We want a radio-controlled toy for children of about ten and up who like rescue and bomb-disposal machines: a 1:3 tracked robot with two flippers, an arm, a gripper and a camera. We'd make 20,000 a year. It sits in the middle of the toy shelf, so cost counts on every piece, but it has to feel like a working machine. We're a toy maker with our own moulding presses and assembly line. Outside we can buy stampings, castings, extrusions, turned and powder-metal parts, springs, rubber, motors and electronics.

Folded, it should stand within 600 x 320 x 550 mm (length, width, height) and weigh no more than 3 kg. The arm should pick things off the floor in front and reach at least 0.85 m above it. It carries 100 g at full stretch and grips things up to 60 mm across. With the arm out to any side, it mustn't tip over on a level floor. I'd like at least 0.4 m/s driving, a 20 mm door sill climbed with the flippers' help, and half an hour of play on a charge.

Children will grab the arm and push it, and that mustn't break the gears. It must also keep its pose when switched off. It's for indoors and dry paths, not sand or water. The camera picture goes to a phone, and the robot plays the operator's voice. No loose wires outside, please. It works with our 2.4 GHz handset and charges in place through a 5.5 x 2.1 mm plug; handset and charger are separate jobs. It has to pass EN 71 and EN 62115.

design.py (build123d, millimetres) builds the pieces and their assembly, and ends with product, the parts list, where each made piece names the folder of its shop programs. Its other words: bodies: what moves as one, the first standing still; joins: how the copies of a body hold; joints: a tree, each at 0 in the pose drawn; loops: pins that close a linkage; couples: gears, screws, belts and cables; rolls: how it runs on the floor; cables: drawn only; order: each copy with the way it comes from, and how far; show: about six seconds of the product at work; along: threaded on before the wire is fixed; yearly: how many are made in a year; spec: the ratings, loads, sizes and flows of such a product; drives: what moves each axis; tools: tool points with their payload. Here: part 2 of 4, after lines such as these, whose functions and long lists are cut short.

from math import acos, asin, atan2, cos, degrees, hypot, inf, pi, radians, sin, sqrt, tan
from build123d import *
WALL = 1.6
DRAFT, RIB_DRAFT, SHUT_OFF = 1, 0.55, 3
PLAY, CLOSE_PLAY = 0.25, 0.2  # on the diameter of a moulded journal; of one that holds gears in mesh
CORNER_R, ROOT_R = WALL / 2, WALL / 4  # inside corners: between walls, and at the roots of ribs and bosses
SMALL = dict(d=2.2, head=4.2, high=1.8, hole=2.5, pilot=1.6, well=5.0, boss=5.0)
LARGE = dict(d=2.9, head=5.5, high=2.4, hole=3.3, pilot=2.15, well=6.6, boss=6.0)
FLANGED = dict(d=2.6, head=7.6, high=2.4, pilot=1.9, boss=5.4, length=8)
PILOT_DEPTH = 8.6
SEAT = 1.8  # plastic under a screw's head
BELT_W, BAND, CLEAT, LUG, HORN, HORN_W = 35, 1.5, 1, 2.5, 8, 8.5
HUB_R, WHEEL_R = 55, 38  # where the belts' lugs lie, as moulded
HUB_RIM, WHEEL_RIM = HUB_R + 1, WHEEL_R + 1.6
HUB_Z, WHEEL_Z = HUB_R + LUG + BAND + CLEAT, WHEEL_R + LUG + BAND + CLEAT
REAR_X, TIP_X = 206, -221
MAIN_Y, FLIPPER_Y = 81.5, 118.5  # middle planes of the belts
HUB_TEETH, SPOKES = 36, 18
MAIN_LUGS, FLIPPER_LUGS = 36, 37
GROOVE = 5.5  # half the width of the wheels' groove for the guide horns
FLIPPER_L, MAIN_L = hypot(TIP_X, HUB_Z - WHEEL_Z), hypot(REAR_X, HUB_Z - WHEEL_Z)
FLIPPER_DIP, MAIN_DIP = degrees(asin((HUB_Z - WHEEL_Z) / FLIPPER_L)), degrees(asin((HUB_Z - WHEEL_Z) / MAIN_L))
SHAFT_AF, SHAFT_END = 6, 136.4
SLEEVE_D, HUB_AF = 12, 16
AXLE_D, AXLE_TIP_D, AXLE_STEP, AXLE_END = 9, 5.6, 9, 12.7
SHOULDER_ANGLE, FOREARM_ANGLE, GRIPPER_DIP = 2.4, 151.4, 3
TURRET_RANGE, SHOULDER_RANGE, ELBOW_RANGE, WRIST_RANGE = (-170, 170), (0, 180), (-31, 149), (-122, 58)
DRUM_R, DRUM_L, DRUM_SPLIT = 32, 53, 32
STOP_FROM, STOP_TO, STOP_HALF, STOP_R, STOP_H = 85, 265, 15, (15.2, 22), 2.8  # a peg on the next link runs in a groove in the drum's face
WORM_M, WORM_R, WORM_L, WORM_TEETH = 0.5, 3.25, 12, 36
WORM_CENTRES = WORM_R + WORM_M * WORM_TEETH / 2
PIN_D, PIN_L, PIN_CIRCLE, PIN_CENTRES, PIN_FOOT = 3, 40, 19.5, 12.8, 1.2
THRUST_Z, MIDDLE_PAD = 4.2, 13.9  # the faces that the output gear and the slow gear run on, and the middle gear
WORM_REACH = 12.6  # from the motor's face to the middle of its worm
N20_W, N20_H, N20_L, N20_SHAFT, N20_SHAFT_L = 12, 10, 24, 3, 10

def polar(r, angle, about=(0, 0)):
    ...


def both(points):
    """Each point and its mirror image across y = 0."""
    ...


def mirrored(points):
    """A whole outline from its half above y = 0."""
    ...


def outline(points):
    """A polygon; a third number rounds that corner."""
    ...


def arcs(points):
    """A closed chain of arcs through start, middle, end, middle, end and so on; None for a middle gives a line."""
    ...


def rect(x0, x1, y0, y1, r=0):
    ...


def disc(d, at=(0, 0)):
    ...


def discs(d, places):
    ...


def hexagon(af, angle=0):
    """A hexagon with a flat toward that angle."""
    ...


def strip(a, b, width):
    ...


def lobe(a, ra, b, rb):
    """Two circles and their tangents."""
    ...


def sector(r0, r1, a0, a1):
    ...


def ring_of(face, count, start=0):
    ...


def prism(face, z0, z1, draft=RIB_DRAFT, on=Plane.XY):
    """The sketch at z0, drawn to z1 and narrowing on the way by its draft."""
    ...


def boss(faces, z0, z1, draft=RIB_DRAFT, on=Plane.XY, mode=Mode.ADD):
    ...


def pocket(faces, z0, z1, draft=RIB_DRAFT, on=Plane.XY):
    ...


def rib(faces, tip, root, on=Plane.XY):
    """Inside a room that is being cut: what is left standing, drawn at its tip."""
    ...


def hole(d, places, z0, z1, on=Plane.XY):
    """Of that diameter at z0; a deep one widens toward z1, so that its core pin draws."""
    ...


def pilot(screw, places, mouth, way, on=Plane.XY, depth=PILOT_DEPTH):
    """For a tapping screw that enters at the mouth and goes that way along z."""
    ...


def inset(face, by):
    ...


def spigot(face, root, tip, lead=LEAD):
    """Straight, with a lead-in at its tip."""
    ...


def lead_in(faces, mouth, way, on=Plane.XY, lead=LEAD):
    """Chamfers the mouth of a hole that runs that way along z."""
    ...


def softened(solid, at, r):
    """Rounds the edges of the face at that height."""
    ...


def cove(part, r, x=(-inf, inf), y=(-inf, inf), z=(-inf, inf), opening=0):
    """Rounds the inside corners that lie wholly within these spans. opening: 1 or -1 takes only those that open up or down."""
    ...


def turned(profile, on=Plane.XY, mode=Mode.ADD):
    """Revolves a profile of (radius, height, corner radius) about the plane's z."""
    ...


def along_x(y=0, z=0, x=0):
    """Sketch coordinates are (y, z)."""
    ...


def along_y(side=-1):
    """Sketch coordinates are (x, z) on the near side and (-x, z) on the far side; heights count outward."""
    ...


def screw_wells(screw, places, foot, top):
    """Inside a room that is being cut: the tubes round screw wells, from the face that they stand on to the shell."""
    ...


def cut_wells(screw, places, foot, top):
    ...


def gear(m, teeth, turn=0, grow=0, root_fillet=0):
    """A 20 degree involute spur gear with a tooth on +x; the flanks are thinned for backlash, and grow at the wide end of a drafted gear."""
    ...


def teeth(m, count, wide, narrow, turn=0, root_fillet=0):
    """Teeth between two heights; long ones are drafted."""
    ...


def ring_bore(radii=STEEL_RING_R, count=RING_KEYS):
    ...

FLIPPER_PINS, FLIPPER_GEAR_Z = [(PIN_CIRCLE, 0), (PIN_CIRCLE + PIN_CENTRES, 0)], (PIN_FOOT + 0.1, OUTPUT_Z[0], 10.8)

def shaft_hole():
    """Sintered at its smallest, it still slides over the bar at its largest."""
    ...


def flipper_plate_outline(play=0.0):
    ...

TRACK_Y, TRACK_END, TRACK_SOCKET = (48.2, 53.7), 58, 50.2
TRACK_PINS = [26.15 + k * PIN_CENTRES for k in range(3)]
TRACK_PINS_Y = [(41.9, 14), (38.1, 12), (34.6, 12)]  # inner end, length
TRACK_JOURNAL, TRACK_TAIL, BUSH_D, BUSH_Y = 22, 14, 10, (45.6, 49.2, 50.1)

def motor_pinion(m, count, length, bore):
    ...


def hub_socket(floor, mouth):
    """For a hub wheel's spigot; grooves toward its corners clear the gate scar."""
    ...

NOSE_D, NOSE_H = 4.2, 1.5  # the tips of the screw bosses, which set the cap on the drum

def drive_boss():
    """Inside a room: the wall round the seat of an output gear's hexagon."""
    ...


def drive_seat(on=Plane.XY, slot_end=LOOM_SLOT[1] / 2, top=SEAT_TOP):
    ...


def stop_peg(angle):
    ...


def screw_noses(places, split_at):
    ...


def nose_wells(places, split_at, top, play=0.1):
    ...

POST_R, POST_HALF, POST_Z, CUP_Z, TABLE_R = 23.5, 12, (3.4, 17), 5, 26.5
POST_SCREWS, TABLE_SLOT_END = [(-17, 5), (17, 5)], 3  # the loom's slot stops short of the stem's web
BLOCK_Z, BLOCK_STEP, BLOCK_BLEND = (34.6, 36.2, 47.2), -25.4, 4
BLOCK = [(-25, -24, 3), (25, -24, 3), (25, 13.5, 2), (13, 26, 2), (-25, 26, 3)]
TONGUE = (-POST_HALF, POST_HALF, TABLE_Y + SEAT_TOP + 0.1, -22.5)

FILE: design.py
def make_shoulder_block():
    wall_z = POST_Z[1]
    with BuildPart() as part:
        foot, flare = BLOCK_Z[0], POST_R + 0.2
        turned([(0, foot + 1), (flare + 12, foot + 1), (flare + 12, foot), (flare, foot, BLOCK_BLEND), (flare - 0.1, foot - 2 * BLOCK_BLEND), (0, foot - 2 * BLOCK_BLEND)])
        boss(outline(BLOCK), foot, foot - 2 * BLOCK_BLEND, mode=Mode.INTERSECT)
        boss(disc(2 * POST_R + 0.6), foot, CUP_Z)
        boss(rect(18, 25, -14, 10, 1), BLOCK_Z[0], 22)
        boss(outline(BLOCK), BLOCK_Z[0], BLOCK_Z[1], 0)
        add(prism(rect(-POST_HALF, POST_HALF, -30, -19), wall_z, BLOCK_Z[1]) & prism(rect(-20, 20, BLOCK_STEP, 0), wall_z, BLOCK_Z[1], SHUT_OFF))
        boss(rect(*TONGUE), wall_z, wall_z + WALL, 0)
        pocket(disc(2 * (POST_R - WALL) - 0.2), wall_z, CUP_Z - 1, -RIB_DRAFT)
        pocket(disc(2 * (POST_R - WALL) + 0.3), wall_z + WALL, BLOCK_Z[1] + 1, -DRAFT)
        cove(part, CORNER_R, y=(1 - POST_R, POST_R - 1), z=(wall_z, wall_z + WALL))
        pocket(rect(-POST_HALF - 0.1, POST_HALF + 0.1, -40, -15), wall_z, CUP_Z - 1, -RIB_DRAFT)
        hole(SMALL["hole"], POST_SCREWS, wall_z - 1, wall_z + WALL + 1)
    return part.part


def make_block_cover():
    foot = POST_Z[1] + WALL
    with BuildPart() as part:
        add(softened(prism(outline(BLOCK), BLOCK_Z[1], BLOCK_Z[2], DRAFT), BLOCK_Z[2], 1.6))
        pocket(inset(outline(BLOCK), WALL), BLOCK_Z[1], BLOCK_Z[2] - WALL, DRAFT)
        boss(discs(SMALL["well"] + 2.4, POST_SCREWS), foot, BLOCK_Z[2] - 1, -RIB_DRAFT)
        cove(part, CORNER_R)
        cut_wells(SMALL, POST_SCREWS, foot, BLOCK_Z[2] + 1)
    return part.part


# ---------------------------------------------------------------- gripper, about the wrist's axis: x forward, y up, z away from the wrist drum

CASE_Z, CASE_SPLIT, CASE_X, CASE_Y, CASE_BOSS_R = 5, 27, (-63, 57), (-27.5, 38), 26.5
STUDS_X, STUDS_Y = (16, 36, 55), (-29.7, 42.4)  # dummy bolts on the ridges below and above
ROLL_Y, ROLL_RANGE = 6, (-160, 160)
NOSE_X, NOSE_R = 66.6, 21
LEDGE_X, LEDGE_Y, LEDGE_HALF = -40, (25, 41), 31.5
CASE_SCREWS = [(49, -19), (-54, -18), (6, 29)]
NECK_D, NECK_X, NECK_FLANGE, NECK_TAIL_D, NECK_TAIL, NECK_FLATS, NECK_SEAT_D = 21, 50, (62.4, 64.4), 11, 40, 12.6, 15
ROLL_M, ROLL_TEETH, ROLL_PINION, ROLL_CENTRES, ROLL_X, ROLL_MOTOR_X = 0.8, 30, 12, 16.95, (44.2, 49.8), 42
ROLL_MOTOR_Y = ROLL_Y + ROLL_CENTRES
POD_X, POD_Y, POD_R, POD_DEPTH, POD_FOOT = -50, 78, 32.5, (13, 9), (9, 13, -8, 6)
ROLL_STOP = 2.2  # half the width of the lug on the palm's neck, and of the one in the cover that stops it


def case_half(way, wall=0.0):
    """The near (-1) or the far (1) half of the housing, or with a wall the room in it."""
    half = CASE_SPLIT - CASE_Z
    for face, depth, r in ((rect(*CASE_X, *CASE_Y, 3), half, 2.2), (rect(40, NOSE_X - 3.2, CASE_Y[0] + 2, CASE_Y[1] - 2, 3), 16.5, 2.2),
                           (rect(CASE_X[0] + 0.2, LEDGE_X, *LEDGE_Y, 2.2), LEDGE_HALF, 1), (rect(LEDGE_X - 0.6, -6, 30, 44, 2.2), 6, 1), (rect(-10, 58.6, CASE_Y[0] - 1, 41, 2.2), 7, 1)):
        top = CASE_SPLIT + way * (depth - wall)
        solid = prism(inset(face, wall), CASE_SPLIT, top, RIB_DRAFT)
        add(softened(solid, top, (CORNER_R if r > wall else ROOT_R) if wall else r))
    turned([(0, 50), (NOSE_R + 0.6 - wall, 50), (NOSE_R + 0.6 - wall, 60), (NOSE_R - wall, NOSE_X - 0.5 - wall, wall and ROOT_R), (0, NOSE_X + 0.5 - wall)], along_x(ROLL_Y, CASE_SPLIT))


def n20_section(play=0.0):
    return rect(-N20_H / 2 - play, N20_H / 2 + play, -N20_W / 2 - play, N20_W / 2 + play)


def pod_notch(way):
    return prism(rect(POD_X + POD_FOOT[2] - 0.1, POD_X + POD_FOOT[3] + 0.1, LEDGE_Y[1] - 3, LEDGE_Y[1] + 6), CASE_SPLIT + way * (POD_FOOT[0] + 0.1), CASE_SPLIT - way, -SHUT_OFF)


def case(way):
    far = CASE_SPLIT + way * 40
    with BuildPart() as part:
        case_half(way)
        cove(part, ROOT_R, opening=way)
        boss([rect(x - 2.5, x + 2.5, *y, 0.8) for x in STUDS_X for y in ((40, STUDS_Y[1]), (STUDS_Y[0], CASE_Y[0]))], CASE_SPLIT, CASE_SPLIT + way * 2.5)
        if way < 0:
            boss(disc(2 * CASE_BOSS_R), CASE_Z + 3, 0, DRAFT)
            cove(part, ROOT_R, x=(-CASE_BOSS_R, CASE_BOSS_R), z=(0, CASE_Z + 1))
        with BuildPart(mode=Mode.SUBTRACT):
            case_half(way, WALL)
            if way < 0:
                boss(disc(2 * (CASE_BOSS_R - WALL)), CASE_Z + 3, WALL, DRAFT)
                drive_boss()
                rib(discs(SMALL["boss"] - 0.4, CASE_SCREWS), CASE_SPLIT + 1, far)
            else:
                screw_wells(SMALL, CASE_SCREWS, CASE_SPLIT - 1, far)
                rib(rect(NECK_FLANGE[0], NOSE_X, ROLL_Y - ROLL_STOP, ROLL_Y + ROLL_STOP), CASE_SPLIT + 13.3, far)
            rib([rect(ROLL_MOTOR_X + 0.05, ROLL_MOTOR_X + 1.65, -6, 42), rect(ROLL_MOTOR_X - N20_L - 1.3, ROLL_MOTOR_X - N20_L - 0.1, ROLL_MOTOR_Y + 2.5, 42),
                 *[rect(ROLL_X[1] + 0.6, ROLL_X[1] + 1.8, ROLL_MOTOR_Y + 2.5, 42)] * (way > 0),  # keeps the pinion on its shaft
                 *[rect(ROLL_MOTOR_X - x - 1.3, ROLL_MOTOR_X - x, ROLL_MOTOR_Y - 7.5, 42) for x in (4, 19)]], CASE_SPLIT - way, far)
        split(bisect_by=Plane.XY.offset(CASE_SPLIT), keep=Keep.TOP if way > 0 else Keep.BOTTOM)
        pocket(disc(NECK_D + PLAY), NECK_FLANGE[1], NOSE_X + 1, 0, along_x(ROLL_Y, CASE_SPLIT))
        cove(part, ROOT_R, x=(-inf, CASE_X[1]), y=(CASE_Y[0] + 1, 40), opening=-way)
        pocket(n20_section(0.03), ROLL_MOTOR_X - N20_L - 0.05, ROLL_MOTOR_X + 0.05, 0, along_x(ROLL_MOTOR_Y, CASE_SPLIT))
        pocket([disc(NECK_TAIL_D + PLAY), disc(4.4, (ROLL_CENTRES, 0))], ROLL_MOTOR_X - 1, ROLL_MOTOR_X + 3, 0, along_x(ROLL_Y, CASE_SPLIT))
        add(pod_notch(way), mode=Mode.SUBTRACT)
    return part.part


def make_gripper_case():
    with BuildPart() as part:
        add(case(-1))
        boss(discs(4.6, [(50, ROLL_Y - 25), (50, ROLL_Y + 25)]), CASE_Z + 0.5, CASE_Z - 0.7, 15)
        boss([rect(LEDGE_X - 1, -17, 32.4, 34), *[rect(x - 1.5, x + 1.5, 33, 35.6, 0.7) for x in (-35, -21)]], CASE_Z + 0.5, CASE_Z - 3.5, DRAFT)  # a shelf with two dummy bolts
        screw_noses(CASE_SCREWS, CASE_SPLIT)
        drive_seat()
        stop_peg(180 + GRIPPER_DIP - (FOREARM_ANGLE - 180) - STOP_FROM + WRIST_RANGE[0])
    return part.part


def make_gripper_cover():
    with BuildPart() as part:
        add(case(1))
        nose_wells(CASE_SCREWS, CASE_SPLIT, 2 * CASE_SPLIT, 0.2)
    return part.part


# The palm lies about the roll axis, and parts on the plane of the jaws.
PALM_HALF, PALM_X, PALM_R, PALM_SCREW = 8, 67.4, 19, (106.5, 0)
INNER_PIVOT, PIVOT_STEP, LINK_L, LINK_ANGLE = (88, WORM_CENTRES), (-9.5, 13.25), 35, 47
OUTER_PIVOT = (INNER_PIVOT[0] + PIVOT_STEP[0], INNER_PIVOT[1] + PIVOT_STEP[1])
LINK_Z, STUB_D, STUB_END, JAW_JOURNAL, JAW_SQUARE = (8.25, 11.25), 5.4, 11.4, 8, 5.4
DRIVE_LINK_W, GUIDE_LINK_W = 12, 9
JAW_MOTOR_X, JAW_RANGE, JAW_PHASE, JAW_FACE = 80, (-38, LINK_ANGLE), 2.5, 2.7  # open until the links meet; shut when the pads do
PALM = mirrored([(112, 0, 4.2), (109, 5.2, 3), (102, 6.4, 2.5), (99.8, 13, 3), (97, 21, 6), (83, 30.5, 4), (73.5, 30.5, 4), (73.5, 14)])
NECK_BORE = 6


def neck_seat(play=0.0):
    return disc(NECK_SEAT_D + play) & rect(-10, 10, -(NECK_FLATS + play) / 2, (NECK_FLATS + play) / 2)


def palm_half():
    r = NECK_D / 2
    with BuildPart() as part:
        add(softened(prism(outline(PALM), 0, PALM_HALF, DRAFT), PALM_HALF, 0.8))
        turned([(0, NECK_TAIL - 0.2), (NECK_TAIL_D / 2, NECK_TAIL), (NECK_TAIL_D / 2, ROLL_X[0] - 0.1), (NECK_SEAT_D / 2, ROLL_X[0]), (NECK_SEAT_D / 2, NECK_X), (r, NECK_X + 0.1), (r, NECK_FLANGE[0]), (13, NECK_FLANGE[0] + 0.1), (13, NECK_FLANGE[1] - 0.1), (r, NECK_FLANGE[1]),
                (r, PALM_X - 0.2), (PALM_R, PALM_X + 0.2), (PALM_R, 70.4), (7, 82), (0, 82)], along_x())
        with BuildPart(mode=Mode.SUBTRACT):
            add(softened(prism(inset(outline(PALM), WALL), -1, PALM_HALF - WALL, DRAFT), PALM_HALF - WALL, CORNER_R))
            turned([(0, NECK_TAIL - 1), (NECK_BORE / 2, NECK_TAIL - 1), (NECK_BORE / 2, NECK_X + 1.6), (r - WALL, NECK_X + 2), (r - WALL, PALM_X + 1.5), (PALM_R - 1.1, PALM_X + 1.9, ROOT_R), (5.5, 81), (0, 81)], along_x())
            rib(discs(JAW_JOURNAL + 2.6, both([INNER_PIVOT])), JAW_FACE + 0.3, 20)
            rib([lobe(at, 2.7, (at[0] - 2, at[1] * 1.1), 2.7) for at in both([OUTER_PIVOT])], -2, 20)
            ends = INNER_PIVOT[0] - WORM_L / 2 - 0.2, INNER_PIVOT[0] + WORM_L / 2 + 0.2  # thrust faces, which keep the grip's force off the motor
            rib([rect(ends[1], ends[1] + 1.4, -3.5, 3.5), rect(ends[1] + 1, ends[1] + 8, -0.7, 0.7)], -2, 20)
            rib([rect(JAW_MOTOR_X + 0.15, ends[0], -4.2, 4.2), *[rect(JAW_MOTOR_X - N20_L - 1.4, JAW_MOTOR_X - N20_L - 0.15, side * 2.5, side * 12) for side in (-1, 1)],
                 rect(60, 61.3, -12, 12), rect(73.6, 75.4, -22, 22)], -2, 20)
            boss(n20_section(0.03), JAW_MOTOR_X - N20_L - 0.05, JAW_MOTOR_X + 0.05, 0, along_x())
            boss(lobe((0, 0), 2.2, (0, -3), 2.3), JAW_MOTOR_X - 1, JAW_MOTOR_X + 2, 0, along_x())
        split(bisect_by=Plane.XY, keep=Keep.TOP)
        for span in ((NECK_X, 74), (JAW_MOTOR_X, inf)):
            cove(part, ROOT_R, x=span, y=(-PALM_R, PALM_R), opening=-1)
        pocket(rect(NECK_TAIL, NECK_X - 0.15, -9, 9), NECK_FLATS / 2, r, -DRAFT)
        for at in both([OUTER_PIVOT]):
            spigot(disc(STUB_D, at), PALM_HALF - 0.5, STUB_END, 0.3)
        pilot(FLANGED, both([OUTER_PIVOT]), STUB_END, -1)
        pocket(discs(JAW_JOURNAL + CLOSE_PLAY, both([INNER_PIVOT])), JAW_FACE, PALM_HALF + 0.5, DRAFT)  # tapered as the axle is
    return part.part


def make_palm_cap():
    with BuildPart() as part:
        add(palm_half())
        boss(rect(NECK_FLANGE[0] + 0.15, NECK_FLANGE[1] - 0.15, -ROLL_STOP, ROLL_STOP), 12, 16)
        hole(FLANGED["d"] + 0.3, [PALM_SCREW], PALM_HALF - 3, PALM_HALF + 1)
    return part.part


def make_palm_base():
    with BuildPart() as part:
        add(palm_half())
        boss(disc(4.6, PALM_SCREW), WALL - PALM_HALF, PALM_HALF - 1, -RIB_DRAFT)
        pilot(FLANGED, [PALM_SCREW], WALL - PALM_HALF, 1)
    return part.part


def make_roll_gear():
    with BuildPart() as part:
        teeth(ROLL_M, ROLL_TEETH, 0, ROLL_X[1] - ROLL_X[0])
        pocket(neck_seat(0.1).faces()[0], -1, 7, 0)
    return part.part


def n20_shaft_section(play=0.0):
    return (disc(N20_SHAFT + play) & rect(-2, 1 + play / 2, -2, 2)).faces()[0]


def make_roll_pinion():
    return motor_pinion(ROLL_M, ROLL_PINION, ROLL_X[1] - ROLL_X[0], n20_shaft_section(-0.06))


def square(side):
    return rect(-side / 2, side / 2, -side / 2, side / 2, 0.6)


JAW_AXLE_END = LINK_Z[1] - 0.6  # the squares end below the links' faces, so that the gate's scar clears the screw's head
JAW_GATE = (1.6, 1.6, JAW_AXLE_END)
JAW_RING, JAW_KEYS, JAW_SHOULDER_D = 1.8, ((4.2, 5), 8), 10.8  # half the gear's width; its keyed bore; the axle's shoulders, which hold it and run in the palm


def make_jaw_gear():
    """Of sintered steel, fast on its axle, so the worm holds the grip and keeps the fingers in step. Its teeth bear 50 N on a finger, seven times the grip."""
    with BuildPart() as part:
        boss(gear(WORM_M, WORM_TEETH, JAW_PHASE), -JAW_RING, JAW_RING, 0)
        pocket(ring_bore(*JAW_KEYS), -JAW_FACE, JAW_FACE, 0)
    return part.part


def make_jaw_axle():
    """Moulded into the jaw gear."""
    with BuildPart() as part:
        boss(ring_bore(*JAW_KEYS), -JAW_RING, JAW_RING, 0)
        for way in (-1, 1):
            boss(disc(JAW_SHOULDER_D), way * JAW_RING, way * JAW_FACE, 0)
            boss(disc(JAW_JOURNAL), way * JAW_FACE, way * LINK_Z[0], DRAFT)
            spigot(square(JAW_SQUARE), way * LINK_Z[0], way * JAW_AXLE_END, 0.3)
            pilot(FLANGED, [(0, 0)], way * LINK_Z[1], -way, depth=10.6)
    return part.part


def link(width, root_hole):
    thick = LINK_Z[1] - LINK_Z[0]
    with BuildPart() as part:
        boss(lobe((0, 0), width / 2, (LINK_L, 0), width / 2 - 0.4), 0, thick, DRAFT)
        tip = width / 2 - 1.4
        pocket([outline([(x, -tip), (x + 0.9, -tip), (x + 0.9 + 0.7 * tip, 0), (x + 0.9, tip), (x, tip), (x + 0.7 * tip, 0)]) for x in range(7, 27, 5)], thick + 1, thick - 0.3, 0)
        pocket([root_hole, disc(STUB_D + PLAY, (LINK_L, 0))], -1, thick + 1, 0)
    return part.part


def make_drive_link():
    return link(DRIVE_LINK_W, square(JAW_SQUARE + 0.08))


def make_guide_link():
    return link(GUIDE_LINK_W, disc(STUB_D + PLAY))


# A finger lies about its inner pivot: x to the tip, y away from the other finger.
SOLE_Y, SOLE_T, SOLE_X, SOLE_HALF = -3.6, 2.4, (8, 82.5), 13.5
PAD_X, PAD_HALF, PAD_FLANGE, PAD_TOP, PAD_FACE = (17, 73), 9.5, 1.4, 6, 8.55
FRAME_T, FRAME_PEG, FRAME_HOLE = 3, 2.2, 2.5
FRAME_PEGS = both([(12, 7), (77.5, 6)])
SOLE = Plane((0, SOLE_Y, 0), x_dir=(1, 0, 0), z_dir=(0, -1, 0))  # pad and frame stand on it


def sole_outline(by=0.0):
    return inset(outline(mirrored([(SOLE_X[1], 0), (SOLE_X[1] - 0.2, 8, 2), (SOLE_X[1] - 8, SOLE_HALF, 3), (SOLE_X[0] + 5, SOLE_HALF, 2), (SOLE_X[0], 8)])), by)


def make_finger():
    back = SOLE_Y + SOLE_T
    spine = outline([(PIVOT_STEP[0], PIVOT_STEP[1] + 3.6), (-4, 2), (0, -3), (SOLE_X[1] - 4, -3), (SOLE_X[1] - 4, back + 1.6), (70, 2.5), (48, 10.2, 20)])
    with BuildPart() as part:
        boss(sole_outline(), 0, -SOLE_T - 0.1, 0, SOLE)
        for way in (-1, 1):
            pocket(rect(0, 100, back, back + 5), 0, way * 20, -RIB_DRAFT)
        for way in (-1, 1):
            boss(spine, 0, way * 1.5, 0)
            boss(discs(8, [(0, 0), PIVOT_STEP]), 0, way * PALM_HALF, DRAFT)
            boss([strip((0, 0), PIVOT_STEP, 2.4), rect(0, SOLE_X[0] + 2, SOLE_Y + 0.2, back)], 0, way * PALM_HALF)
            boss([rect(x, x + 12, back - 1, back + 1.6, 0.6) for x in (18, 35, 52)], 0, way * (SOLE_HALF - 1.5))
            cove(part, ROOT_R, x=(0, inf), z=(way * 1.5, way * 1.5))
            for at in ((0, 0), PIVOT_STEP):
                spigot(disc(STUB_D, at), way * (PALM_HALF - 0.5), way * STUB_END, 0.3)
            pilot(FLANGED, [(0, 0), PIVOT_STEP], way * STUB_END, -way, depth=10.6)
        pocket([rect(18, 25.5, 2.6, 6.8, 1.6), disc(4, (12, 7.2)), disc(3, (6.2, 8.8))], -2, 2, 0)
        hole(FRAME_HOLE, FRAME_PEGS, 1, -SOLE_T - 1, SOLE)
    return part.part


def make_finger_pad():
    with BuildPart() as part:
        boss(rect(PAD_X[0] - 2, PAD_X[1] + 1.5, -PAD_HALF - 3, PAD_HALF + 3, 4), 0, PAD_FLANGE, 0)
        boss(rect(*PAD_X, -PAD_HALF, PAD_HALF, 4), PAD_FLANGE, PAD_TOP, DRAFT)
        cups = both([(PAD_X[0] + 5.6 + 11.2 * k, 4.9) for k in range(5)])
        for at in cups:
            turned([(0, PAD_TOP - 1), (3.9, PAD_TOP - 1), (3.9, PAD_TOP + 0.8), (4.1, PAD_FACE), (3.4, PAD_FACE), (0, PAD_TOP + 1)], Plane((*at, 0)))
        pocket([rect(x - 4.4, x + 4.4, y - 3, y + 3, 1) for x, y in cups], -1, PAD_TOP - 2, DRAFT)
    return part.part


def make_pad_frame():
    with BuildPart() as part:
        boss(sole_outline(0.4), PAD_FLANGE, PAD_FLANGE + FRAME_T, DRAFT)
        pocket(rect(PAD_X[0] - 0.1, PAD_X[1] + 0.1, -PAD_HALF - 0.1, PAD_HALF + 0.1, 4), 0, PAD_TOP, 0)
        boss(discs(FRAME_PEG + 1.8, FRAME_PEGS), PAD_FLANGE, 0, 0)
        boss(discs(FRAME_PEG, FRAME_PEGS), 0, 0.3 - SOLE_T, 0)
    return part.part


# ---------------------------------------------------------------- camera pod, about its lens: z forward, y up

POD_BASE, POD_RISE = LEDGE_Y[1] - POD_Y, 2
POD_SCREWS = [(-24, -28), (24, -28), (0, 25.5)]
RING_D, RING_Z, RING_RIBS, BEZEL_D, BEZEL_Z, LENS_D = 59, (13, 14.5), 72, 46, 25.5, 14
BEZEL_SCREWS, MODULE, MODULE_Z, MODULE_HOLES = [(-14.5, 0), (14.5, 0)], 34, (-3, -1.8), both([(-14, 14), (14, 14)])


def pod_outline():
    return arcs([(-POD_R, POD_BASE), None, (POD_R, POD_BASE), None, (POD_R, POD_RISE), (0, POD_R + POD_RISE), (-POD_R, POD_RISE), None])


def pod_cable_way(way):
    return prism(rect(-4, 4, POD_BASE - 8, POD_BASE + 3), way * 2.5, -way, -SHUT_OFF)


def pod_half(way):
    depth, foot = way * POD_DEPTH[way > 0], POD_FOOT[2 + (way > 0)]
    with BuildPart() as part:
        add(softened(prism(pod_outline(), 0, depth, RIB_DRAFT), depth, 1.6))
        boss([rect(-POD_FOOT[0], POD_FOOT[0], POD_BASE - 2, POD_BASE + 1), rect(-POD_FOOT[1], POD_FOOT[1], POD_BASE - WALL - 1.9, POD_BASE - WALL - 0.15)], 0, foot)
        pocket(inset(pod_outline(), WALL), 0, depth - way * WALL)
        cove(part, CORNER_R, y=(POD_BASE + 1, inf))
        add(pod_cable_way(way), mode=Mode.SUBTRACT)
    return part.part


def make_camera_front():
    face = POD_DEPTH[1]
    with BuildPart() as part:
        add(pod_half(1))
        turned([(0, face - 1), (RING_D / 2 - 0.5, face - 1), (RING_D / 2 - 0.6, RING_Z[0]), (26.8, RING_Z[0]), (26.2, RING_Z[1]), (0, RING_Z[1])])
        boss(ring_of(rect(RING_D / 2 - 1.5, RING_D / 2, -0.65, 0.65), RING_RIBS), face - 0.5, RING_Z[0] - 0.3, DRAFT)
        turned([(BEZEL_D / 2 + 0.15, RING_Z[1] - 0.5), (BEZEL_D / 2 + 1.6, RING_Z[1] - 0.5), (BEZEL_D / 2 + 1.5, RING_Z[1] + 1.2), (BEZEL_D / 2 + 0.2, RING_Z[1] + 1.2)])  # the bezel's seat
        pocket(rect(-1.6, 1.6, -BEZEL_D / 2 - 3, -BEZEL_D / 2 + 1), RING_Z[1], RING_Z[1] + 2, -DRAFT)  # clears its gate scar
        with BuildPart(mode=Mode.SUBTRACT):
            turned([(0, 0), (26, 0), (25.6, RING_Z[1] - SEAT, 1.5), (0, RING_Z[1] - SEAT)])
        boss(discs(SMALL["boss"] - 0.4, POD_SCREWS), -NOSE_H, face - 1, -RIB_DRAFT)
        boss(disc(SMALL["boss"], POD_SCREWS[2]), face - 1, RING_Z[0], -DRAFT)
        boss(discs(4.2, MODULE_HOLES), MODULE_Z[1], RING_Z[0], -RIB_DRAFT)
        cove(part, ROOT_R, y=(POD_BASE + WALL, MODULE / 2), z=(face - WALL, RING_Z[1] - SEAT), opening=-1)
        pilot(SMALL, POD_SCREWS, -NOSE_H, 1, depth=8.4)
        boss(discs(1.9, MODULE_HOLES), MODULE_Z[1], MODULE_Z[0] + 0.2, 0)
        hole(LENS_D + 1, [(0, 0)], RING_Z[0] - 2, RING_Z[1] + 1)
        hole(SMALL["hole"], BEZEL_SCREWS, RING_Z[0] - 2, RING_Z[1] + 1)
    return part.part


def make_camera_back():
    back = -POD_DEPTH[0]
    with BuildPart() as part:
        add(pod_half(-1))
        boss(discs(SMALL["well"] + 2.4, POD_SCREWS), -NOSE_H, back + 1, -RIB_DRAFT)
        boss(discs(4.2, MODULE_HOLES), MODULE_Z[0] - 0.05, back + 1, -RIB_DRAFT)
        cove(part, ROOT_R, z=(back + WALL, back + WALL))
        cut_wells(SMALL, POD_SCREWS, -NOSE_H, back - 1)
    return part.part


def make_camera_bezel():
    r, base = BEZEL_D / 2, RING_Z[1]
    with BuildPart() as part:
        turned([(r - WALL, base), (r, base), (r - 0.2, BEZEL_Z - 1.8, 5), (11.5, BEZEL_Z), (10.5, BEZEL_Z), (10, BEZEL_Z - 1.6), (LENS_D / 2 + 0.2, BEZEL_Z - 1.6),
                (LENS_D / 2 + 0.2, BEZEL_Z - 3.2), (11.5, BEZEL_Z - 3.2), (12.5, BEZEL_Z - 1.8), (r - 0.2 - WALL, BEZEL_Z - 3.2, 3.5)])
        boss(discs(SMALL["boss"], BEZEL_SCREWS), base, BEZEL_Z - 1.4, -RIB_DRAFT)
        pilot(SMALL, BEZEL_SCREWS, base, 1, depth=8.3)
        hole(2, [(0, 16)], BEZEL_Z - 4, BEZEL_Z + 1)
    return part.part


# ---------------------------------------------------------------- belts and wheels: z runs outward from the belt's middle plane

def belt_path(length, s):
    """The point at distance s along the middle of the band, and its outward direction; s = 0 is where the belt leaves the hub wheel."""
    big, small = HUB_R + LUG + BAND / 2, WHEEL_R + LUG + BAND / 2
    touch = degrees(acos((big - small) / length))
    straight, tip = sqrt(length ** 2 - (big - small) ** 2), small * radians(2 * touch)
    if s < straight:
        return polar(s, touch - 90, polar(big, touch)), touch
    if s < straight + tip:
        angle = touch - degrees((s - straight) / small)
        return polar(small, angle, (length, 0)), angle
    if s < 2 * straight + tip:
        return polar(s - straight - tip, -touch - 90, polar(small, -touch, (length, 0))), -touch
    angle = -touch - degrees((s - 2 * straight - tip) / big)
    return polar(big, angle), angle


def belt_length(length):
    big, small = HUB_R + LUG + BAND / 2, WHEEL_R + LUG + BAND / 2
    touch = acos((big - small) / length)
    return 2 * sqrt(length ** 2 - (big - small) ** 2) + 2 * small * touch + 2 * big * (pi - touch)


def belt(length, count):
    """Cleats outside; inside, cross lugs that the hub wheel's teeth drive, each with a guide horn."""
    total, inner = belt_length(length), -BAND / 2
    back = total - (HUB_R + LUG + BAND / 2) * (pi - acos((HUB_R - WHEEL_R) / length))  # one lug lies at the back of the hub wheel
    with BuildPart() as link_of:
        boss(outline([(0, -1.3), (0, 1.3), (inner - LUG, 1, 0.7), (inner - LUG, -1, 0.7)]), 2.8 - BELT_W / 2, BELT_W / 2 - 2.8, 0)
        add(prism(outline([(0, -1.9), (0, 1.9), (inner - HORN, 1.1, 0.8), (inner - HORN, -1.1, 0.8)]), -HORN_W, HORN_W, 0)
            & prism(outline([(0, -HORN_W / 2), (0, HORN_W / 2), (inner - HORN - 0.1, HORN_W / 2 - 0.7, 2), (inner - HORN - 0.1, 0.7 - HORN_W / 2, 2)]), -3, 3, 0, along_y()))
        boss(lobe((0, -11), 2.1, (0, 11), 2.1), 0, BAND / 2 + CLEAT, 25, along_x())
    with BuildPart() as part:
        boss(lobe((0, 0), HUB_R + LUG + BAND, (length, 0), WHEEL_R + LUG + BAND), -BELT_W / 2, BELT_W / 2, 0)
        pocket(lobe((0, 0), HUB_R + LUG, (length, 0), WHEEL_R + LUG), -BELT_W, BELT_W, 0)
        add([Pos(*at) * Rot(Z=angle) * link_of.part.solid() for at, angle in (belt_path(length, (back + k * total / count) % total) for k in range(count))])
    return part.part


def make_main_track():
    return belt(MAIN_L, MAIN_LUGS)


def make_flipper_track():
    return belt(FLIPPER_L, FLIPPER_LUGS)


RIM = 1.3
HUB_FACE, HUB_DRUM_R, HUB_SOCKET, HUB_TOOTH = 9.5, 45.4, (5.7, 13.5), 2.2
HUB_BOSS_D, HUB_SPOKE_TOP = HUB_AF + 5.6, 1.5  # the wheel is dished outward, for the flipper frame's ribs
HUB_END_ROOM = 0.4  # a spigot stops this short of its socket's floor, since the polyamide grows in damp air and the steel shaft doesn't
HUB_SPIGOT = HUB_SOCKET[0] - (FLIPPER_Y - MAIN_Y) + HUB_END_ROOM
WHEEL_FACE, WHEEL_BACK, WHEEL_DRUM_R, WHEEL_HUB_R, WHEEL_CAP, WHEEL_SEAT = 14.5, -7, 27.4, 17, 15, AXLE_END - 0.2
SCALLOP_R = 2.5  # the blades blend into the rim
WHEEL_GATE, GATE_POST_D = (12.5, 0, WHEEL_BACK - 1.2), 1.8  # on a post in the hollow hub, where nothing passes its scar

def make_hub_wheel():
    """Two on each side, the outer one plugged into the inner one, and that into the sleeve gear."""
    with BuildPart() as part:
        for way in (-1, 1):
            turned([(r, way * z) for r, z in ((HUB_DRUM_R - RIM - 0.1, 0), (HUB_DRUM_R, 0), (HUB_DRUM_R, GROOVE - 0.3), (HUB_RIM, GROOVE + 0.2), (HUB_RIM - 0.1, HUB_FACE), (HUB_RIM - RIM, HUB_FACE),
                                              (HUB_RIM - RIM - 0.1, GROOVE + 1.4), (HUB_DRUM_R + 0.1, GROOVE + 1.1), (HUB_DRUM_R, HUB_FACE), (HUB_DRUM_R - RIM + 0.1, HUB_FACE))])
            boss(ring_of(rect(HUB_DRUM_R - 0.5, HUB_RIM - 0.6, -0.6, 0.6), SPOKES, 5), way * (GROOVE + 0.8), way * HUB_FACE)
            boss(ring_of(outline([(HUB_RIM - 0.6, -1.2), (HUB_RIM + HUB_TOOTH, -0.7), (HUB_RIM + HUB_TOOTH, 0.7), (HUB_RIM - 0.6, 1.2)]), HUB_TEETH, 5), way * (GROOVE + 0.2), way * HUB_FACE)
            boss(ring_of(rect(7, HUB_DRUM_R - 0.6, -0.85, 0.85), 6), 0, HUB_SPOKE_TOP if way > 0 else 0.5 - HUB_FACE)
        boss(hexagon(HUB_AF), HUB_SPIGOT, 0, -RIB_DRAFT)
        boss(disc(HUB_BOSS_D), 0, HUB_SOCKET[1])
        hub_socket(*HUB_SOCKET)
        hole(SLEEVE_D + PLAY, [(0, 0)], HUB_SOCKET[0] + 0.1, HUB_SPIGOT - 1)
        lead_in(disc(SLEEVE_D + PLAY), HUB_SOCKET[0], -1)
    return part.part


def make_spoked_wheel():
    web, side = GROOVE + 1.5, lambda turn: [polar(r, a + degrees(turn / r)) for r, a in ((WHEEL_HUB_R - 0.8, 0), (27, -6.5), (WHEEL_RIM - 0.8, 10))]
    blade = arcs([*side(-0.85), None, *reversed(side(0.85)), None])
    between = (sector(WHEEL_HUB_R - 0.4, WHEEL_RIM - 2.8, -15, 35) - ring_of(blade, SPOKES)[:2]).faces().sort_by_distance((*polar(27, 3), 0))[0]
    teardrop = between.fillet_2d(SCALLOP_R, between.vertices().sort_by_distance((0, 0, 0))[2:])
    with BuildPart() as part:
        turned([(WHEEL_DRUM_R - RIM, WHEEL_BACK), (WHEEL_RIM - RIM - 0.3, WHEEL_BACK), (WHEEL_RIM - RIM, WHEEL_BACK - 1.2), (WHEEL_RIM - 0.05, WHEEL_BACK - 1.2), (WHEEL_RIM, -GROOVE - 0.2), (WHEEL_DRUM_R, 0.3 - GROOVE),
                (WHEEL_DRUM_R, GROOVE - 0.3), (WHEEL_RIM, GROOVE + 0.2), (WHEEL_RIM - 0.1, WHEEL_FACE), (WHEEL_RIM - 2.4, WHEEL_FACE), (WHEEL_RIM - 2.5, web), (WHEEL_DRUM_R - RIM - 0.05, web), (WHEEL_DRUM_R - RIM - 0.15, GROOVE + 0.2)])
        boss((disc(2 * WHEEL_RIM - 1.6) - [disc(2 * WHEEL_HUB_R - 2), *ring_of(teardrop, SPOKES)]).faces()[0], GROOVE + 0.2, WHEEL_FACE - 0.3, 0.8)
        boss(ring_of((blade & disc(2 * WHEEL_DRUM_R - 1)).faces()[0], SPOKES), GROOVE + 0.2, WHEEL_BACK + 1, 0.8)
        turned([(0, WHEEL_BACK), (WHEEL_HUB_R - 0.15, WHEEL_BACK), (WHEEL_HUB_R, GROOVE + 0.2), (WHEEL_HUB_R - 0.15, WHEEL_CAP, 1), (8.8, WHEEL_CAP), (8.2, WHEEL_SEAT), (0, WHEEL_SEAT)])
        turned([(6.2, WHEEL_BACK - 1), (WHEEL_HUB_R - 1.4, WHEEL_BACK - 1), (WHEEL_HUB_R - 1.7, WHEEL_CAP - WALL), (10, WHEEL_CAP - WALL), (9.4, WHEEL_SEAT - WALL), (6.45, WHEEL_SEAT - WALL)], mode=Mode.SUBTRACT)
        boss(disc(GATE_POST_D, WHEEL_GATE[:2]), WHEEL_GATE[2], WHEEL_CAP - 1, -RIB_DRAFT)
        boss(strip(WHEEL_GATE, (WHEEL_HUB_R - 1, 0), 1), WHEEL_BACK + 1, WHEEL_CAP - 1, -RIB_DRAFT)
        pocket(disc(AXLE_D + PLAY), WHEEL_BACK - 0.1, AXLE_STEP + 0.3, DRAFT)
        hole(AXLE_TIP_D + PLAY, [(0, 0)], AXLE_STEP, WHEEL_SEAT + 1)
    return part.part


def stub_axle(at, root):
    """For a spoked wheel; cored from behind."""
    boss(disc(13.5, at), root - 0.5, WHEEL_BACK - 0.2, DRAFT)
    boss(disc(AXLE_D, at), WHEEL_BACK - 0.2, AXLE_STEP, DRAFT)
    spigot(disc(AXLE_TIP_D, at), AXLE_STEP, AXLE_END, 0.3)
    pilot(FLANGED, [at], AXLE_END, -1)
    hole(5.2, [at], AXLE_END - PILOT_DEPTH - WALL, root - 8)


# ---------------------------------------------------------------- flipper: x runs from the hub to the tip; one moulding serves both sides

PLATE_Z, RAIL_Z, BOX_Z, ARM_Z, STAR_Z = (15.9, 17.5), 14.4, -10, (-17, -12, -10.4), (19.3, 23.3)
PLATE_END, ARM_HALF, ARM_R, WINDOW, WINDOW_R = 166, 24, 16.5, (84.5, 135.5), 13.5
RIVETS = [(146 - 17 * k, 32 + 1.5 * k) for k in range(6)]
STAR_LOBES = {0: 46, 28: 44, -28: 44, 77: 29, -77: 29, 128: 27, -128: 27, 180: 27}  # direction: length of the rib under it
STAR_R, STAR_PEGS = 17.8, both([(-4, 10.3)])
PLATE_FIELDS = [(85, 97, -25, -18.5), (109.5, 121.5, 18.5, 25)]
PLATE = [(PLATE_END - 0.3, 23), (162, 25), (156, 33), (53, 42.2), (50, 37.5), (2, 43, 14), (-29, 25, 22), (-39.5, 0, 45)]
TRAY_R, LONG_RIB, LONG_RIB_Z, WHEEL_GAP = 62.5, ((52.6, 35), (PLATE_END - 1, 22.8)), 0, 1
# Ribs fan out from a cup round the hub wheel's boss to the tray: deep in the wheel's dish, shallow over its rim. The belt's 14 N then draws the tip 0.6 mm aside
CUP_R, FAN, FAN_RIB = (HUB_BOSS_D / 2 + 1.2, HUB_BOSS_D / 2 + 2.8), {0: 0, 24: 10, 50: 20, 80: 30}, 1.4  # direction on the cup: direction on the tray's round wall
FAN_Z = HUB_SPOKE_TOP + WHEEL_GAP, HUB_FACE + WHEEL_GAP
FLIPPER_HUB_Z, HUB_LOBES, HUB_LOBE_R = (0, HUB_SOCKET[1] + 0.2, SHAFT_END - FLIPPER_Y), 6, (7, 9)  # its inner end, its flange and its outer end


def under_belt(x, depth):
    """How far from the flipper's middle line a point lies that is this deep inside the band."""
    slope = radians(FLIPPER_DIP)
    return (HUB_R + LUG - depth - x * sin(slope)) / cos(slope)


def flipper_arm():
    return arcs([(PLATE_END - 1.5, -ARM_HALF), None, polar(ARM_R, -82, (FLIPPER_L, 0)), (FLIPPER_L + ARM_R, 0), polar(ARM_R, 82, (FLIPPER_L, 0)), None, (PLATE_END - 1.5, ARM_HALF), None])


def hub_lobes(by=0.0):
    valley, crest = (r - by for r in HUB_LOBE_R)
    step, middle = 360 / HUB_LOBES, (valley + crest) / 2
    return arcs([polar(r, (k + part) * step) for k in range(HUB_LOBES) for r, part in ((middle, -0.25), (crest, 0), (middle, 0.25), (valley, 0.5))])


def make_flipper_hub():
    """Of sintered steel: it takes the shaft's hexagon over its whole length, passes the torque to the frame by its lobes, and carries the outer hub wheel."""
    with BuildPart() as part:
        boss(disc(SLEEVE_D), *FLIPPER_HUB_Z[:2], 0)
        boss(hub_lobes(), *FLIPPER_HUB_Z[1:], 0)
        pocket(shaft_hole(), -1, STAR_Z[0], 0)
    return part.part


def flipper_neck():
    """What ties the tray to the hub: the plate's skirt, the cup and the fan of ribs."""
    inside, (deep, shallow), dish = PLATE_Z[0], FAN_Z, HUB_DRUM_R - RIM - WHEEL_GAP - 0.4
    skirt = outline(mirrored([(TRAY_R + 8, 35), *PLATE[5:]]))
    fan = [(side * a, side * b) for a, b in FAN.items() for side in ((-1, 1) if a else (1,))]
    with BuildPart() as part:
        boss(inset(skirt, 0.1), inside, shallow)
        add(softened(prism(inset(skirt, 0.1 + WALL), inside, shallow - 1, -RIB_DRAFT), inside, CORNER_R), mode=Mode.SUBTRACT)
        boss([strip(polar(CUP_R[1] - 0.8, a), polar(TRAY_R + 2, b), FAN_RIB) for a, b in fan], inside, deep)
        boss(disc(2 * CUP_R[1]), inside, deep)
        pocket(disc(2 * CUP_R[0]), inside, deep - 1, -RIB_DRAFT)
        boss(ring_of(rect(HUB_LOBE_R[1] + 1, CUP_R[0] + 0.8, -1, 1), HUB_LOBES), inside, HUB_SOCKET[1] + WHEEL_GAP, 0)
        turned([(dish - 1, deep - 1), (dish, shallow), (TRAY_R + 20, shallow), (TRAY_R + 20, deep - 1)], mode=Mode.SUBTRACT)
        boss(disc(2 * TRAY_R + WALL), 0, inside, 0, mode=Mode.INTERSECT)
    return part.part


def make_flipper_frame():
    inside, face = PLATE_Z
    shelf = lambda x: under_belt(x, HORN + 0.6)
    tray = arcs([(PLATE_END - 0.7, -shelf(PLATE_END)), None, (PLATE_END - 0.7, shelf(PLATE_END)), None, (52, shelf(52)), None, polar(TRAY_R, 36), (TRAY_R, 0), polar(TRAY_R, -36), None, (52, -shelf(52)), None])
    rail = [(PLATE_END, ARM_HALF + 2), (PLATE_END, under_belt(PLATE_END, LUG + 0.5)), (52, under_belt(52, LUG + 0.5)), (50.4, 37), *LONG_RIB]
    lip = [(PLATE_END - 0.2, under_belt(PLATE_END, LUG + 0.6)), (52.2, under_belt(52, LUG + 0.6)), (52.2, under_belt(52, LUG + 1.9)), (PLATE_END - 0.2, under_belt(PLATE_END, LUG + 1.9))]
    flipped = lambda points: [outline(points), outline([(x, -y) for x, y in points])]
    window = lobe((WINDOW[0], 0), WINDOW_R, (WINDOW[1], 0), WINDOW_R)
    tip = (FLIPPER_L, 0)
    with BuildPart() as part:
        boss(tray, inside, BOX_Z)
        pocket(inset(tray, 1.9), inside, BOX_Z - 1, -RIB_DRAFT)
        rise = outline([(40, face), (40, LONG_RIB_Z), (PLATE_END - 22, LONG_RIB_Z), (PLATE_END - 1.4, ARM_Z[0] + 0.4), (PLATE_END, ARM_Z[0] + 0.4), (PLATE_END, face)])  # they rise to the tip wheel's arm
        add([prism(strip(*both(LONG_RIB)[k::2], FAN_RIB + 0.2), inside, ARM_Z[0]) & prism(rise, -50, 50, 0, along_y()) for k in (0, 1)])
        cove(part, WALL, x=(PLATE_END - 5, PLATE_END - 2.2), z=(BOX_Z, inside))
        boss(flipped(rail), RAIL_Z, inside, 0)
        cove(part, CORNER_R, z=(BOX_Z, RAIL_Z))
        boss(inset(window, -1.4), inside, 5)
        add(flipper_neck())
        boss([rect(64, WINDOW[0] - WINDOW_R - 0.6, -0.6, 0.6), rect(WINDOW[1] + WINDOW_R + 0.6, PLATE_END - 2, -0.6, 0.6)], inside, 9)
        cove(part, CORNER_R, x=(10, TRAY_R + 1), y=(-13, 13))
        boss([outline(mirrored(PLATE)), *discs(8, both(RIVETS))], inside, face, 0)
        pocket(window, face + 0.1, 4, DRAFT)
        boss(outline([(PLATE_END - 2, inside), (PLATE_END - 0.3, inside), (PLATE_END + 1.2, ARM_Z[2]), (PLATE_END + 1.2, ARM_Z[1]), (PLATE_END - 2, ARM_Z[1])]), -ARM_HALF, ARM_HALF, 0, along_y())
        boss(flipper_arm(), ARM_Z[1], ARM_Z[2], 0)
        boss([disc(2 * ARM_R - 0.2, tip), rect(PLATE_END - 1.4, PLATE_END + 0.1, 0.4 - ARM_HALF, ARM_HALF - 0.4),
              *[strip((PLATE_END - 0.6, y), polar(ARM_R - 1, a, tip), 1.4) for y, a in ((22.8, 94), (13, 142), (0, 180), (-13, 218), (-22.8, 266))]], ARM_Z[1], ARM_Z[0])
        pocket(disc(2 * ARM_R - 3.2, tip), ARM_Z[1], ARM_Z[0] - 1, -RIB_DRAFT)
        cove(part, ROOT_R, x=(-inf, PLATE_END - 1), z=(inside, inside), opening=-1)
        cove(part, ROOT_R, x=(PLATE_END, inf), y=(1 - ARM_HALF, ARM_HALF - 1), z=ARM_Z[:2])
        boss([*flipped(lip), *flipped([(52.2, 50), (53.5, 50), (52.2, 41.5), (51.2, 41.5)]), *flipped([(PLATE_END - 0.2, 40.5), (PLATE_END - 1.5, 40.5), (PLATE_END - 1.5, 27), (PLATE_END - 0.2, 27)])], inside, inside + 0.7, 0)
        turned([(0, face - 0.5), (28, face - 0.5), (28, face), (14, STAR_Z[0]), (0, STAR_Z[0])])
        for angle, length in STAR_LOBES.items():
            boss(outline([(12, face - 0.5), (length, face - 0.5), (length, face + 0.1), (20, STAR_Z[0]), (12, STAR_Z[0])]), -0.9, 0.9, 0, along_y().rotated((0, 0, angle)))
        pocket([*discs(4.4, both(RIVETS)), *[rect(*field, 0.5) for field in PLATE_FIELDS]], face + 1, face - 0.4, 0)
        boss(discs(1.8, both(RIVETS)), face - 0.5, face - 0.1, 0)
        cove(part, CORNER_R, x=(PLATE_END, inf), z=(ARM_Z[2], ARM_Z[2]))
        boss(disc(2 * ARM_R - 0.6, tip), ARM_Z[2], WHEEL_BACK - 0.6)
        pocket(disc(2 * ARM_R - 3.2, tip), ARM_Z[2], WHEEL_BACK, -RIB_DRAFT)
        stub_axle(tip, ARM_Z[2])
        cove(part, CORNER_R, y=(1 - ARM_R, ARM_R - 1), x=(FLIPPER_L - ARM_R + 1, FLIPPER_L + ARM_R - 1), z=(ARM_Z[2], ARM_Z[2]))
        boss(disc(2 * HUB_LOBE_R[1] + 4), FLIPPER_HUB_Z[1], inside, -DRAFT)
        pocket(hub_lobes(0.025), *FLIPPER_HUB_Z[1:], 0)
        pocket(hub_lobes(-0.3), FLIPPER_HUB_Z[1], FLIPPER_HUB_Z[1] + 0.3, 45)
        hole(3.3, [(0, 0)], inside, STAR_Z[0] + 1)
        hole(2.5, STAR_PEGS, STAR_Z[0] - 1.8, STAR_Z[0] + 1)
    return part.part


STAR_FLOOR = 1.4


def make_star_cap():
    high = STAR_Z[1] - STAR_Z[0]
    tips = [polar(STAR_R, a) for a in STAR_LOBES]
    with BuildPart() as part:
        boss([disc(27), *[lobe(polar(9, a), 4, at, 3.6) for a, at in zip(STAR_LOBES, tips)]], 0, high, 3)
        pocket(disc(14), STAR_FLOOR, high + 1, -3)
        hole(2.6, tips, high - 0.6, high + 1)
        boss(discs(2.35, STAR_PEGS), 0, -1.5, 0)
        hole(3.3, [(0, 0)], -1, high)
    return part.part


# ---------------------------------------------------------------- side panel: x and y are the robot's x and z; z runs outward from the main belt's middle plane

PANEL_Z, PANEL_FOOT, PANEL_FRONT, PANEL_END, PANEL_ARM = (6.5, 15.5), 66, 61, 164, 15.5
PANEL_WELLS = [(74, 42), (74, 78)]
ARM_SCREWS = [(186, WHEEL_Z), *[polar(11.5, a, (REAR_X, WHEEL_Z)) for a in (-50, 50)]]  # round the rear axle, so that it stays square under the belt's pull and the weight
PANEL_SCREWS = [*PANEL_WELLS, *ARM_SCREWS]
PANEL_FIELD = (82, 159, 48, 66)
ROAD_Z, ROAD_D = 14.2, 16.6
ROAD_WHEELS = [(163.5 - 19.5 * k, ROAD_Z) for k in range(6)]
# On a sill the belt's lugs slide along a skid behind the road wheels and pass 0.8 under them; that takes 6 N of the drive's 11.7
SKID_SOLE, SKID_W, SKID_T = CLEAT + BAND + LUG + 0.1, 4.5, 1.8
SKID = [(42, ROAD_Z + 3, 2.3), (42, 11.5, 2.3), (62, SKID_SOLE, 40), (168, SKID_SOLE, 25), (179, 9, 2.3), (170, ROAD_Z + 3, 2.3)]


def panel_arm():
    return arcs([(PANEL_END + 0.4, WHEEL_Z - PANEL_ARM), None, (REAR_X, WHEEL_Z - PANEL_ARM), (REAR_X + PANEL_ARM, WHEEL_Z), (REAR_X, WHEEL_Z + PANEL_ARM), None, (PANEL_END + 0.4, WHEEL_Z + PANEL_ARM), None])


def make_left_side_panel():
    """The road wheels are moulded dummies; the arm carries the rear wheel."""
    rim, face = PANEL_Z
    foot = PANEL_FOOT - MAIN_Y
    shape = outline([(PANEL_FRONT, 22, 3), (PANEL_END, 22, 5), (PANEL_END, 82.5, 7), (117, 90.3, 4), (112, 87.3, 2), (107, 91.9, 4), (PANEL_FRONT, 99.5, 3)])
    with BuildPart() as part:
        add(softened(prism(shape, rim, face, DRAFT), face, 1.2))
        boss(outline(SKID), rim, rim + SKID_W)
        pocket(inset(outline(SKID), SKID_T), rim, rim + SKID_W + 1, -RIB_DRAFT)
        boss(discs(ROAD_D, ROAD_WHEELS), rim, face + 1, DRAFT)
        boss([rect(x - 2.5, min(x + 2.5, PANEL_END - 4), y + 5, y + 10) for x, y in ROAD_WHEELS[1:]] + [strip(ROAD_WHEELS[0], (156, 27), 5)], rim, face - 4)
        pocket([inset(shape, WALL)], rim, face - WALL, DRAFT)
        pocket(discs(ROAD_D - 2.8, ROAD_WHEELS), rim, face - 0.4, DRAFT)
        boss(outline([(PANEL_END - 1.4, rim + 1), (PANEL_END + 0.2, rim + 1), (PANEL_END + 1.5, foot), (PANEL_END - 0.1, foot)]), -WHEEL_Z - PANEL_ARM, PANEL_ARM - WHEEL_Z, 0, along_y())
        boss(panel_arm(), foot, foot + SEAT, 0)
        boss([rect(PANEL_END + 0.5, REAR_X, WHEEL_Z + y - 0.7, WHEEL_Z + y + 0.7) for y in (-5.5, 5.5)], foot + 1, WHEEL_BACK - 2.5)
        stub_axle((REAR_X, WHEEL_Z), foot + SEAT)
        boss(discs(LARGE["well"] + 2.4, PANEL_WELLS), foot, face - 1, -RIB_DRAFT)
        for span in ((face - WALL, face - WALL), (face - 0.4, face), (foot + SEAT, WHEEL_BACK - 1)):
            cove(part, CORNER_R, z=span)
        pocket(rect(*PANEL_FIELD, 0.5), face + 1, face - 0.3, 0)
        cut_wells(LARGE, PANEL_WELLS, foot, face + 1)
        hole(LARGE["hole"], ARM_SCREWS, foot - 1, foot + SEAT + 1)
    return part.part


def make_right_side_panel():
    with BuildPart() as part:
        add(mirror(make_left_side_panel(), Plane.YZ, mode=Mode.PRIVATE))
    return part.part


# ---------------------------------------------------------------- hull, in the robot's coordinates

HULL_HALF, FLOOR_Z, SEAM_Z, NOSE_Z, STERN_Z, BOW_X, STERN_X = 57, 24, 93, 112, 96, -58, 243
HULL_SIDE = [(BOW_X, SEAM_Z), (-45, 38, 14), (-28, FLOOR_Z, 8), (224, FLOOR_Z, 10), (241, 42, 10), (STERN_X, SEAM_Z), (STERN_X - 0.5, STERN_Z), (97, STERN_Z), (92, NOSE_Z, 3), (BOW_X + 1, NOSE_Z, 13)]
NOSE_BULGE = ([(BOW_X - 4.5, SEAM_Z), (-48.5, 44), (-20, 44), (-20, NOSE_Z + 2.5, 3), (BOW_X - 3.5, NOSE_Z + 2.5, 15)], 8, 39)
NOSE_HUMP = ([(BOW_X - 3, SEAM_Z), (-50, 50), (12, 50), (10, 131, 3), (-38, 131, 4), (BOW_X - 2.5, 109, 4)], -50.5, -24)
HANDLE = [(BOW_X + 1.2, SEAM_Z), (14, SEAM_Z), (11.5, 114), (-0.5, 145, 5), (-52.5, 145, 5)]
HANDLE_Y, GRIP_SLOT = (47.5, 55), ((-40.5, 132.6), (-11.5, 132.6), 6.2)
HULL_SCREWS = [(-34, -6, 100), *[(x, y, 85) for x, y in both([(108, 46), (222, 42)])]]  # x, y, height of the joint
DECK_SCREWS = [*[(x, y, NOSE_Z) for x, y in both([(76, 30)])], *[(x, y, STERN_Z) for x, y in both([(148, 46)])]]
LOOM_HOLE, DECK_GATE_X, LAMP_SCREWS, LAMP_Z = (122, 144, -9, 9), 114, both([(229, 49)]), 105
BAY, BAY_TOP, DOOR_SCREWS = (108, 206, -28.1, 28.1), 45.4, [(102, 0), (212, 0)]
BATTERY, BATTERY_X, BATTERY_PAD = (74.5, 55, 19.4), 146, (40, 30, 3)  # four 18500 cells side by side, their board across their ends, and the wrap; the pad is squeezed to 2
XT30, XT30_L, XT30_GRIP, XT30_PITCH = (5.2, 10.2), 9.7, 4.2, 5
INLET_X, LEAD_HOLE = 196, (191.5, 200.5, 15, 22.5)  # the battery's XT30U pair lies in a cradle just above the door, and comes out on its leads
DOOR_SCREW_L, DOOR_WAIST, INSERT_D, INSERT_Z, KEEPER = 12, (2.2, 7.5), 4, (29.9, 33.9), (6, 0.5)  # captive M3 screws, their brass inserts and retaining washers
COVER_SCREWS, COVER_FOOT, COVER_X, WINDOW_X = both([(-17, 38), (42, 22.3), (84, 22)]), 35, (-24, 90), (-14, 31)
FLIPPER_FACE = -DRUM_SPLIT
FLIPPER_BOX = Pos(0, FLIPPER_FACE, HUB_Z) * Rot(X=-90)
FLIPPER_MOTOR = (FLIPPER_PINS[1][0] + WORM_REACH, HUB_Z - WORM_CENTRES)


def xt30_section(grow=0.0):
    """Two cut corners key it."""
    x, y = XT30[0] / 2 + grow, XT30[1] / 2 + grow
    return outline([(-x, -y), (x, -y), (x, y - 1.3), (x - 1.3, y), (1.3 - x, y), (-x, y - 1.3)])


def slab(side, y0, y1, wide, wall=0.0):
    """A side view drawn across the robot from y0 to y1, with draft above and below the height at which it is widest."""
    lean = 100 * tan(radians(DRAFT))
    across = outline([(y0 + wall, wide), (y0 + wall + lean, wide - 100), (y1 - wall - lean, wide - 100), (y1 - wall, wide), (y1 - wall - lean, wide + 100), (y0 + wall + lean, wide + 100)])
    return prism(inset(outline(side), wall), -100, 100, 0, along_y()) & prism(across, -100, 300, 0, along_x())


def hull_body(wall=0.0):
    add([slab(HULL_SIDE, -HULL_HALF, HULL_HALF, SEAM_Z, wall), slab(*NOSE_BULGE, SEAM_Z, wall), slab(*NOSE_HUMP, SEAM_Z, wall)])


def nose_grooves():
    for (side, _, _), places, top in ((NOSE_BULGE, (18, 29), SEAM_Z - 3), (NOSE_HUMP, (-27.5, -40), 116)):
        (x0, z0), (x1, z1) = side[:2]
        skin = outline([(x0 + 0.7, z0), (x1 + 0.7, z1), (x1 - 5, z1), (x0 - 5, z0), (x0 - 5, 117), (x0 + 1.4, 117)])
        add([prism(skin, -y - 0.9, -y + 0.9, 0, along_y()) & prism(rect(-80, 0, -60, 60), z1 - 5, top, 0) for y in places], mode=Mode.SUBTRACT)


def bearing_walls(root, thrust_end):
    """The walls that carry the gears' pins and journals; the tub and the gear cover each have one half of them."""
    a, b, c = TRACK_PINS
    inner = [(a - 10, 43.1), (a - 3, 43.1), (a - 3, 43.7), (a + 2.3, 43.7), (a + 2.3, 39.4), (b - 3, 39.4), (b - 3, 40), (b + 2.2, 40), (b + 2.2, 35.8), (c - 3, 35.8), (c - 3, 36.4), (c + 2.3, 36.4),
             (c + 2.3, 33.9), (b + 0.8, 33.9), (b + 0.8, 37.4), (a + 0.9, 37.4), (a + 0.9, 41.2), (a - 10, 41.2)]
    outer = [(b - 3.2, 50.8), (b + 6.6, 50.8), (b + 6.6, 47.2), (c + 4, 47.2), (c + 4, 44.2), (b + 5.2, 44.2), (b + 5.2, 48.2), (b - 3.2, 48.2)]
    track = [outline([(x, side * y) for x, y in points]) for side in (-1, 1) for points in (inner, outer, [(-10, 46.2), (10, 46.2), (10, 47.8), (-10, 47.8)])]
    across = lambda x0, x1, z0, z1: rect(x0, x1, FLIPPER_FACE + z0, FLIPPER_FACE + z1)
    flipper = [across(-11, 38, PIN_FOOT + 0.3, PIN_FOOT + 2), *[across(x - 2.8, x + 2.8, -0.2, 2) for x, _ in [(-7, 0), *FLIPPER_PINS]],  # the flipper plate's seat
               across(-7, 7, FLIPPER_GEAR_Z[2] + 0.3, FLIPPER_GEAR_Z[2] + 1.7), across(29.2, 36.5, MIDDLE_PAD - WALL, MIDDLE_PAD - 0.05), across(14, thrust_end, 34.3, 36), across(16, 35.8, 39.4, 41)]
    boss(track + flipper, HUB_Z, root, -RIB_DRAFT)


def bearing_seats():
    for side in (-1, 1):
        seat = lambda d, x, y0, y1: pocket(disc(d, (-side * x, HUB_Z)), y0, y1, 0, along_y(side))
        seat(TRACK_JOURNAL + PLAY, 0, TRACK_Y[1] - 1, HULL_HALF + 1)
        seat(TRACK_TAIL + PLAY, 0, BUSH_Y[0] - 1, TRACK_Y[0])
        for x, (y, length) in zip(TRACK_PINS, TRACK_PINS_Y):
            seat(PIN_D + 0.02, x, y - 0.1, y + length + 0.1)
    across = lambda d, x, z0, z1: pocket(disc(d, (-x, HUB_Z)), FLIPPER_FACE + z0, FLIPPER_FACE + z1, 0, along_y(1))
    pocket(flipper_plate_outline(0.03), PIN_FOOT - 0.05, THRUST_Z + 1, 0, Plane(FLIPPER_BOX))
    across(SHAFT_AF + 2, 0, -1, MIDDLE_PAD)
    for x, _ in FLIPPER_PINS:
        across(PIN_D + 0.02, x, THRUST_Z, PIN_FOOT + PIN_L + 1)
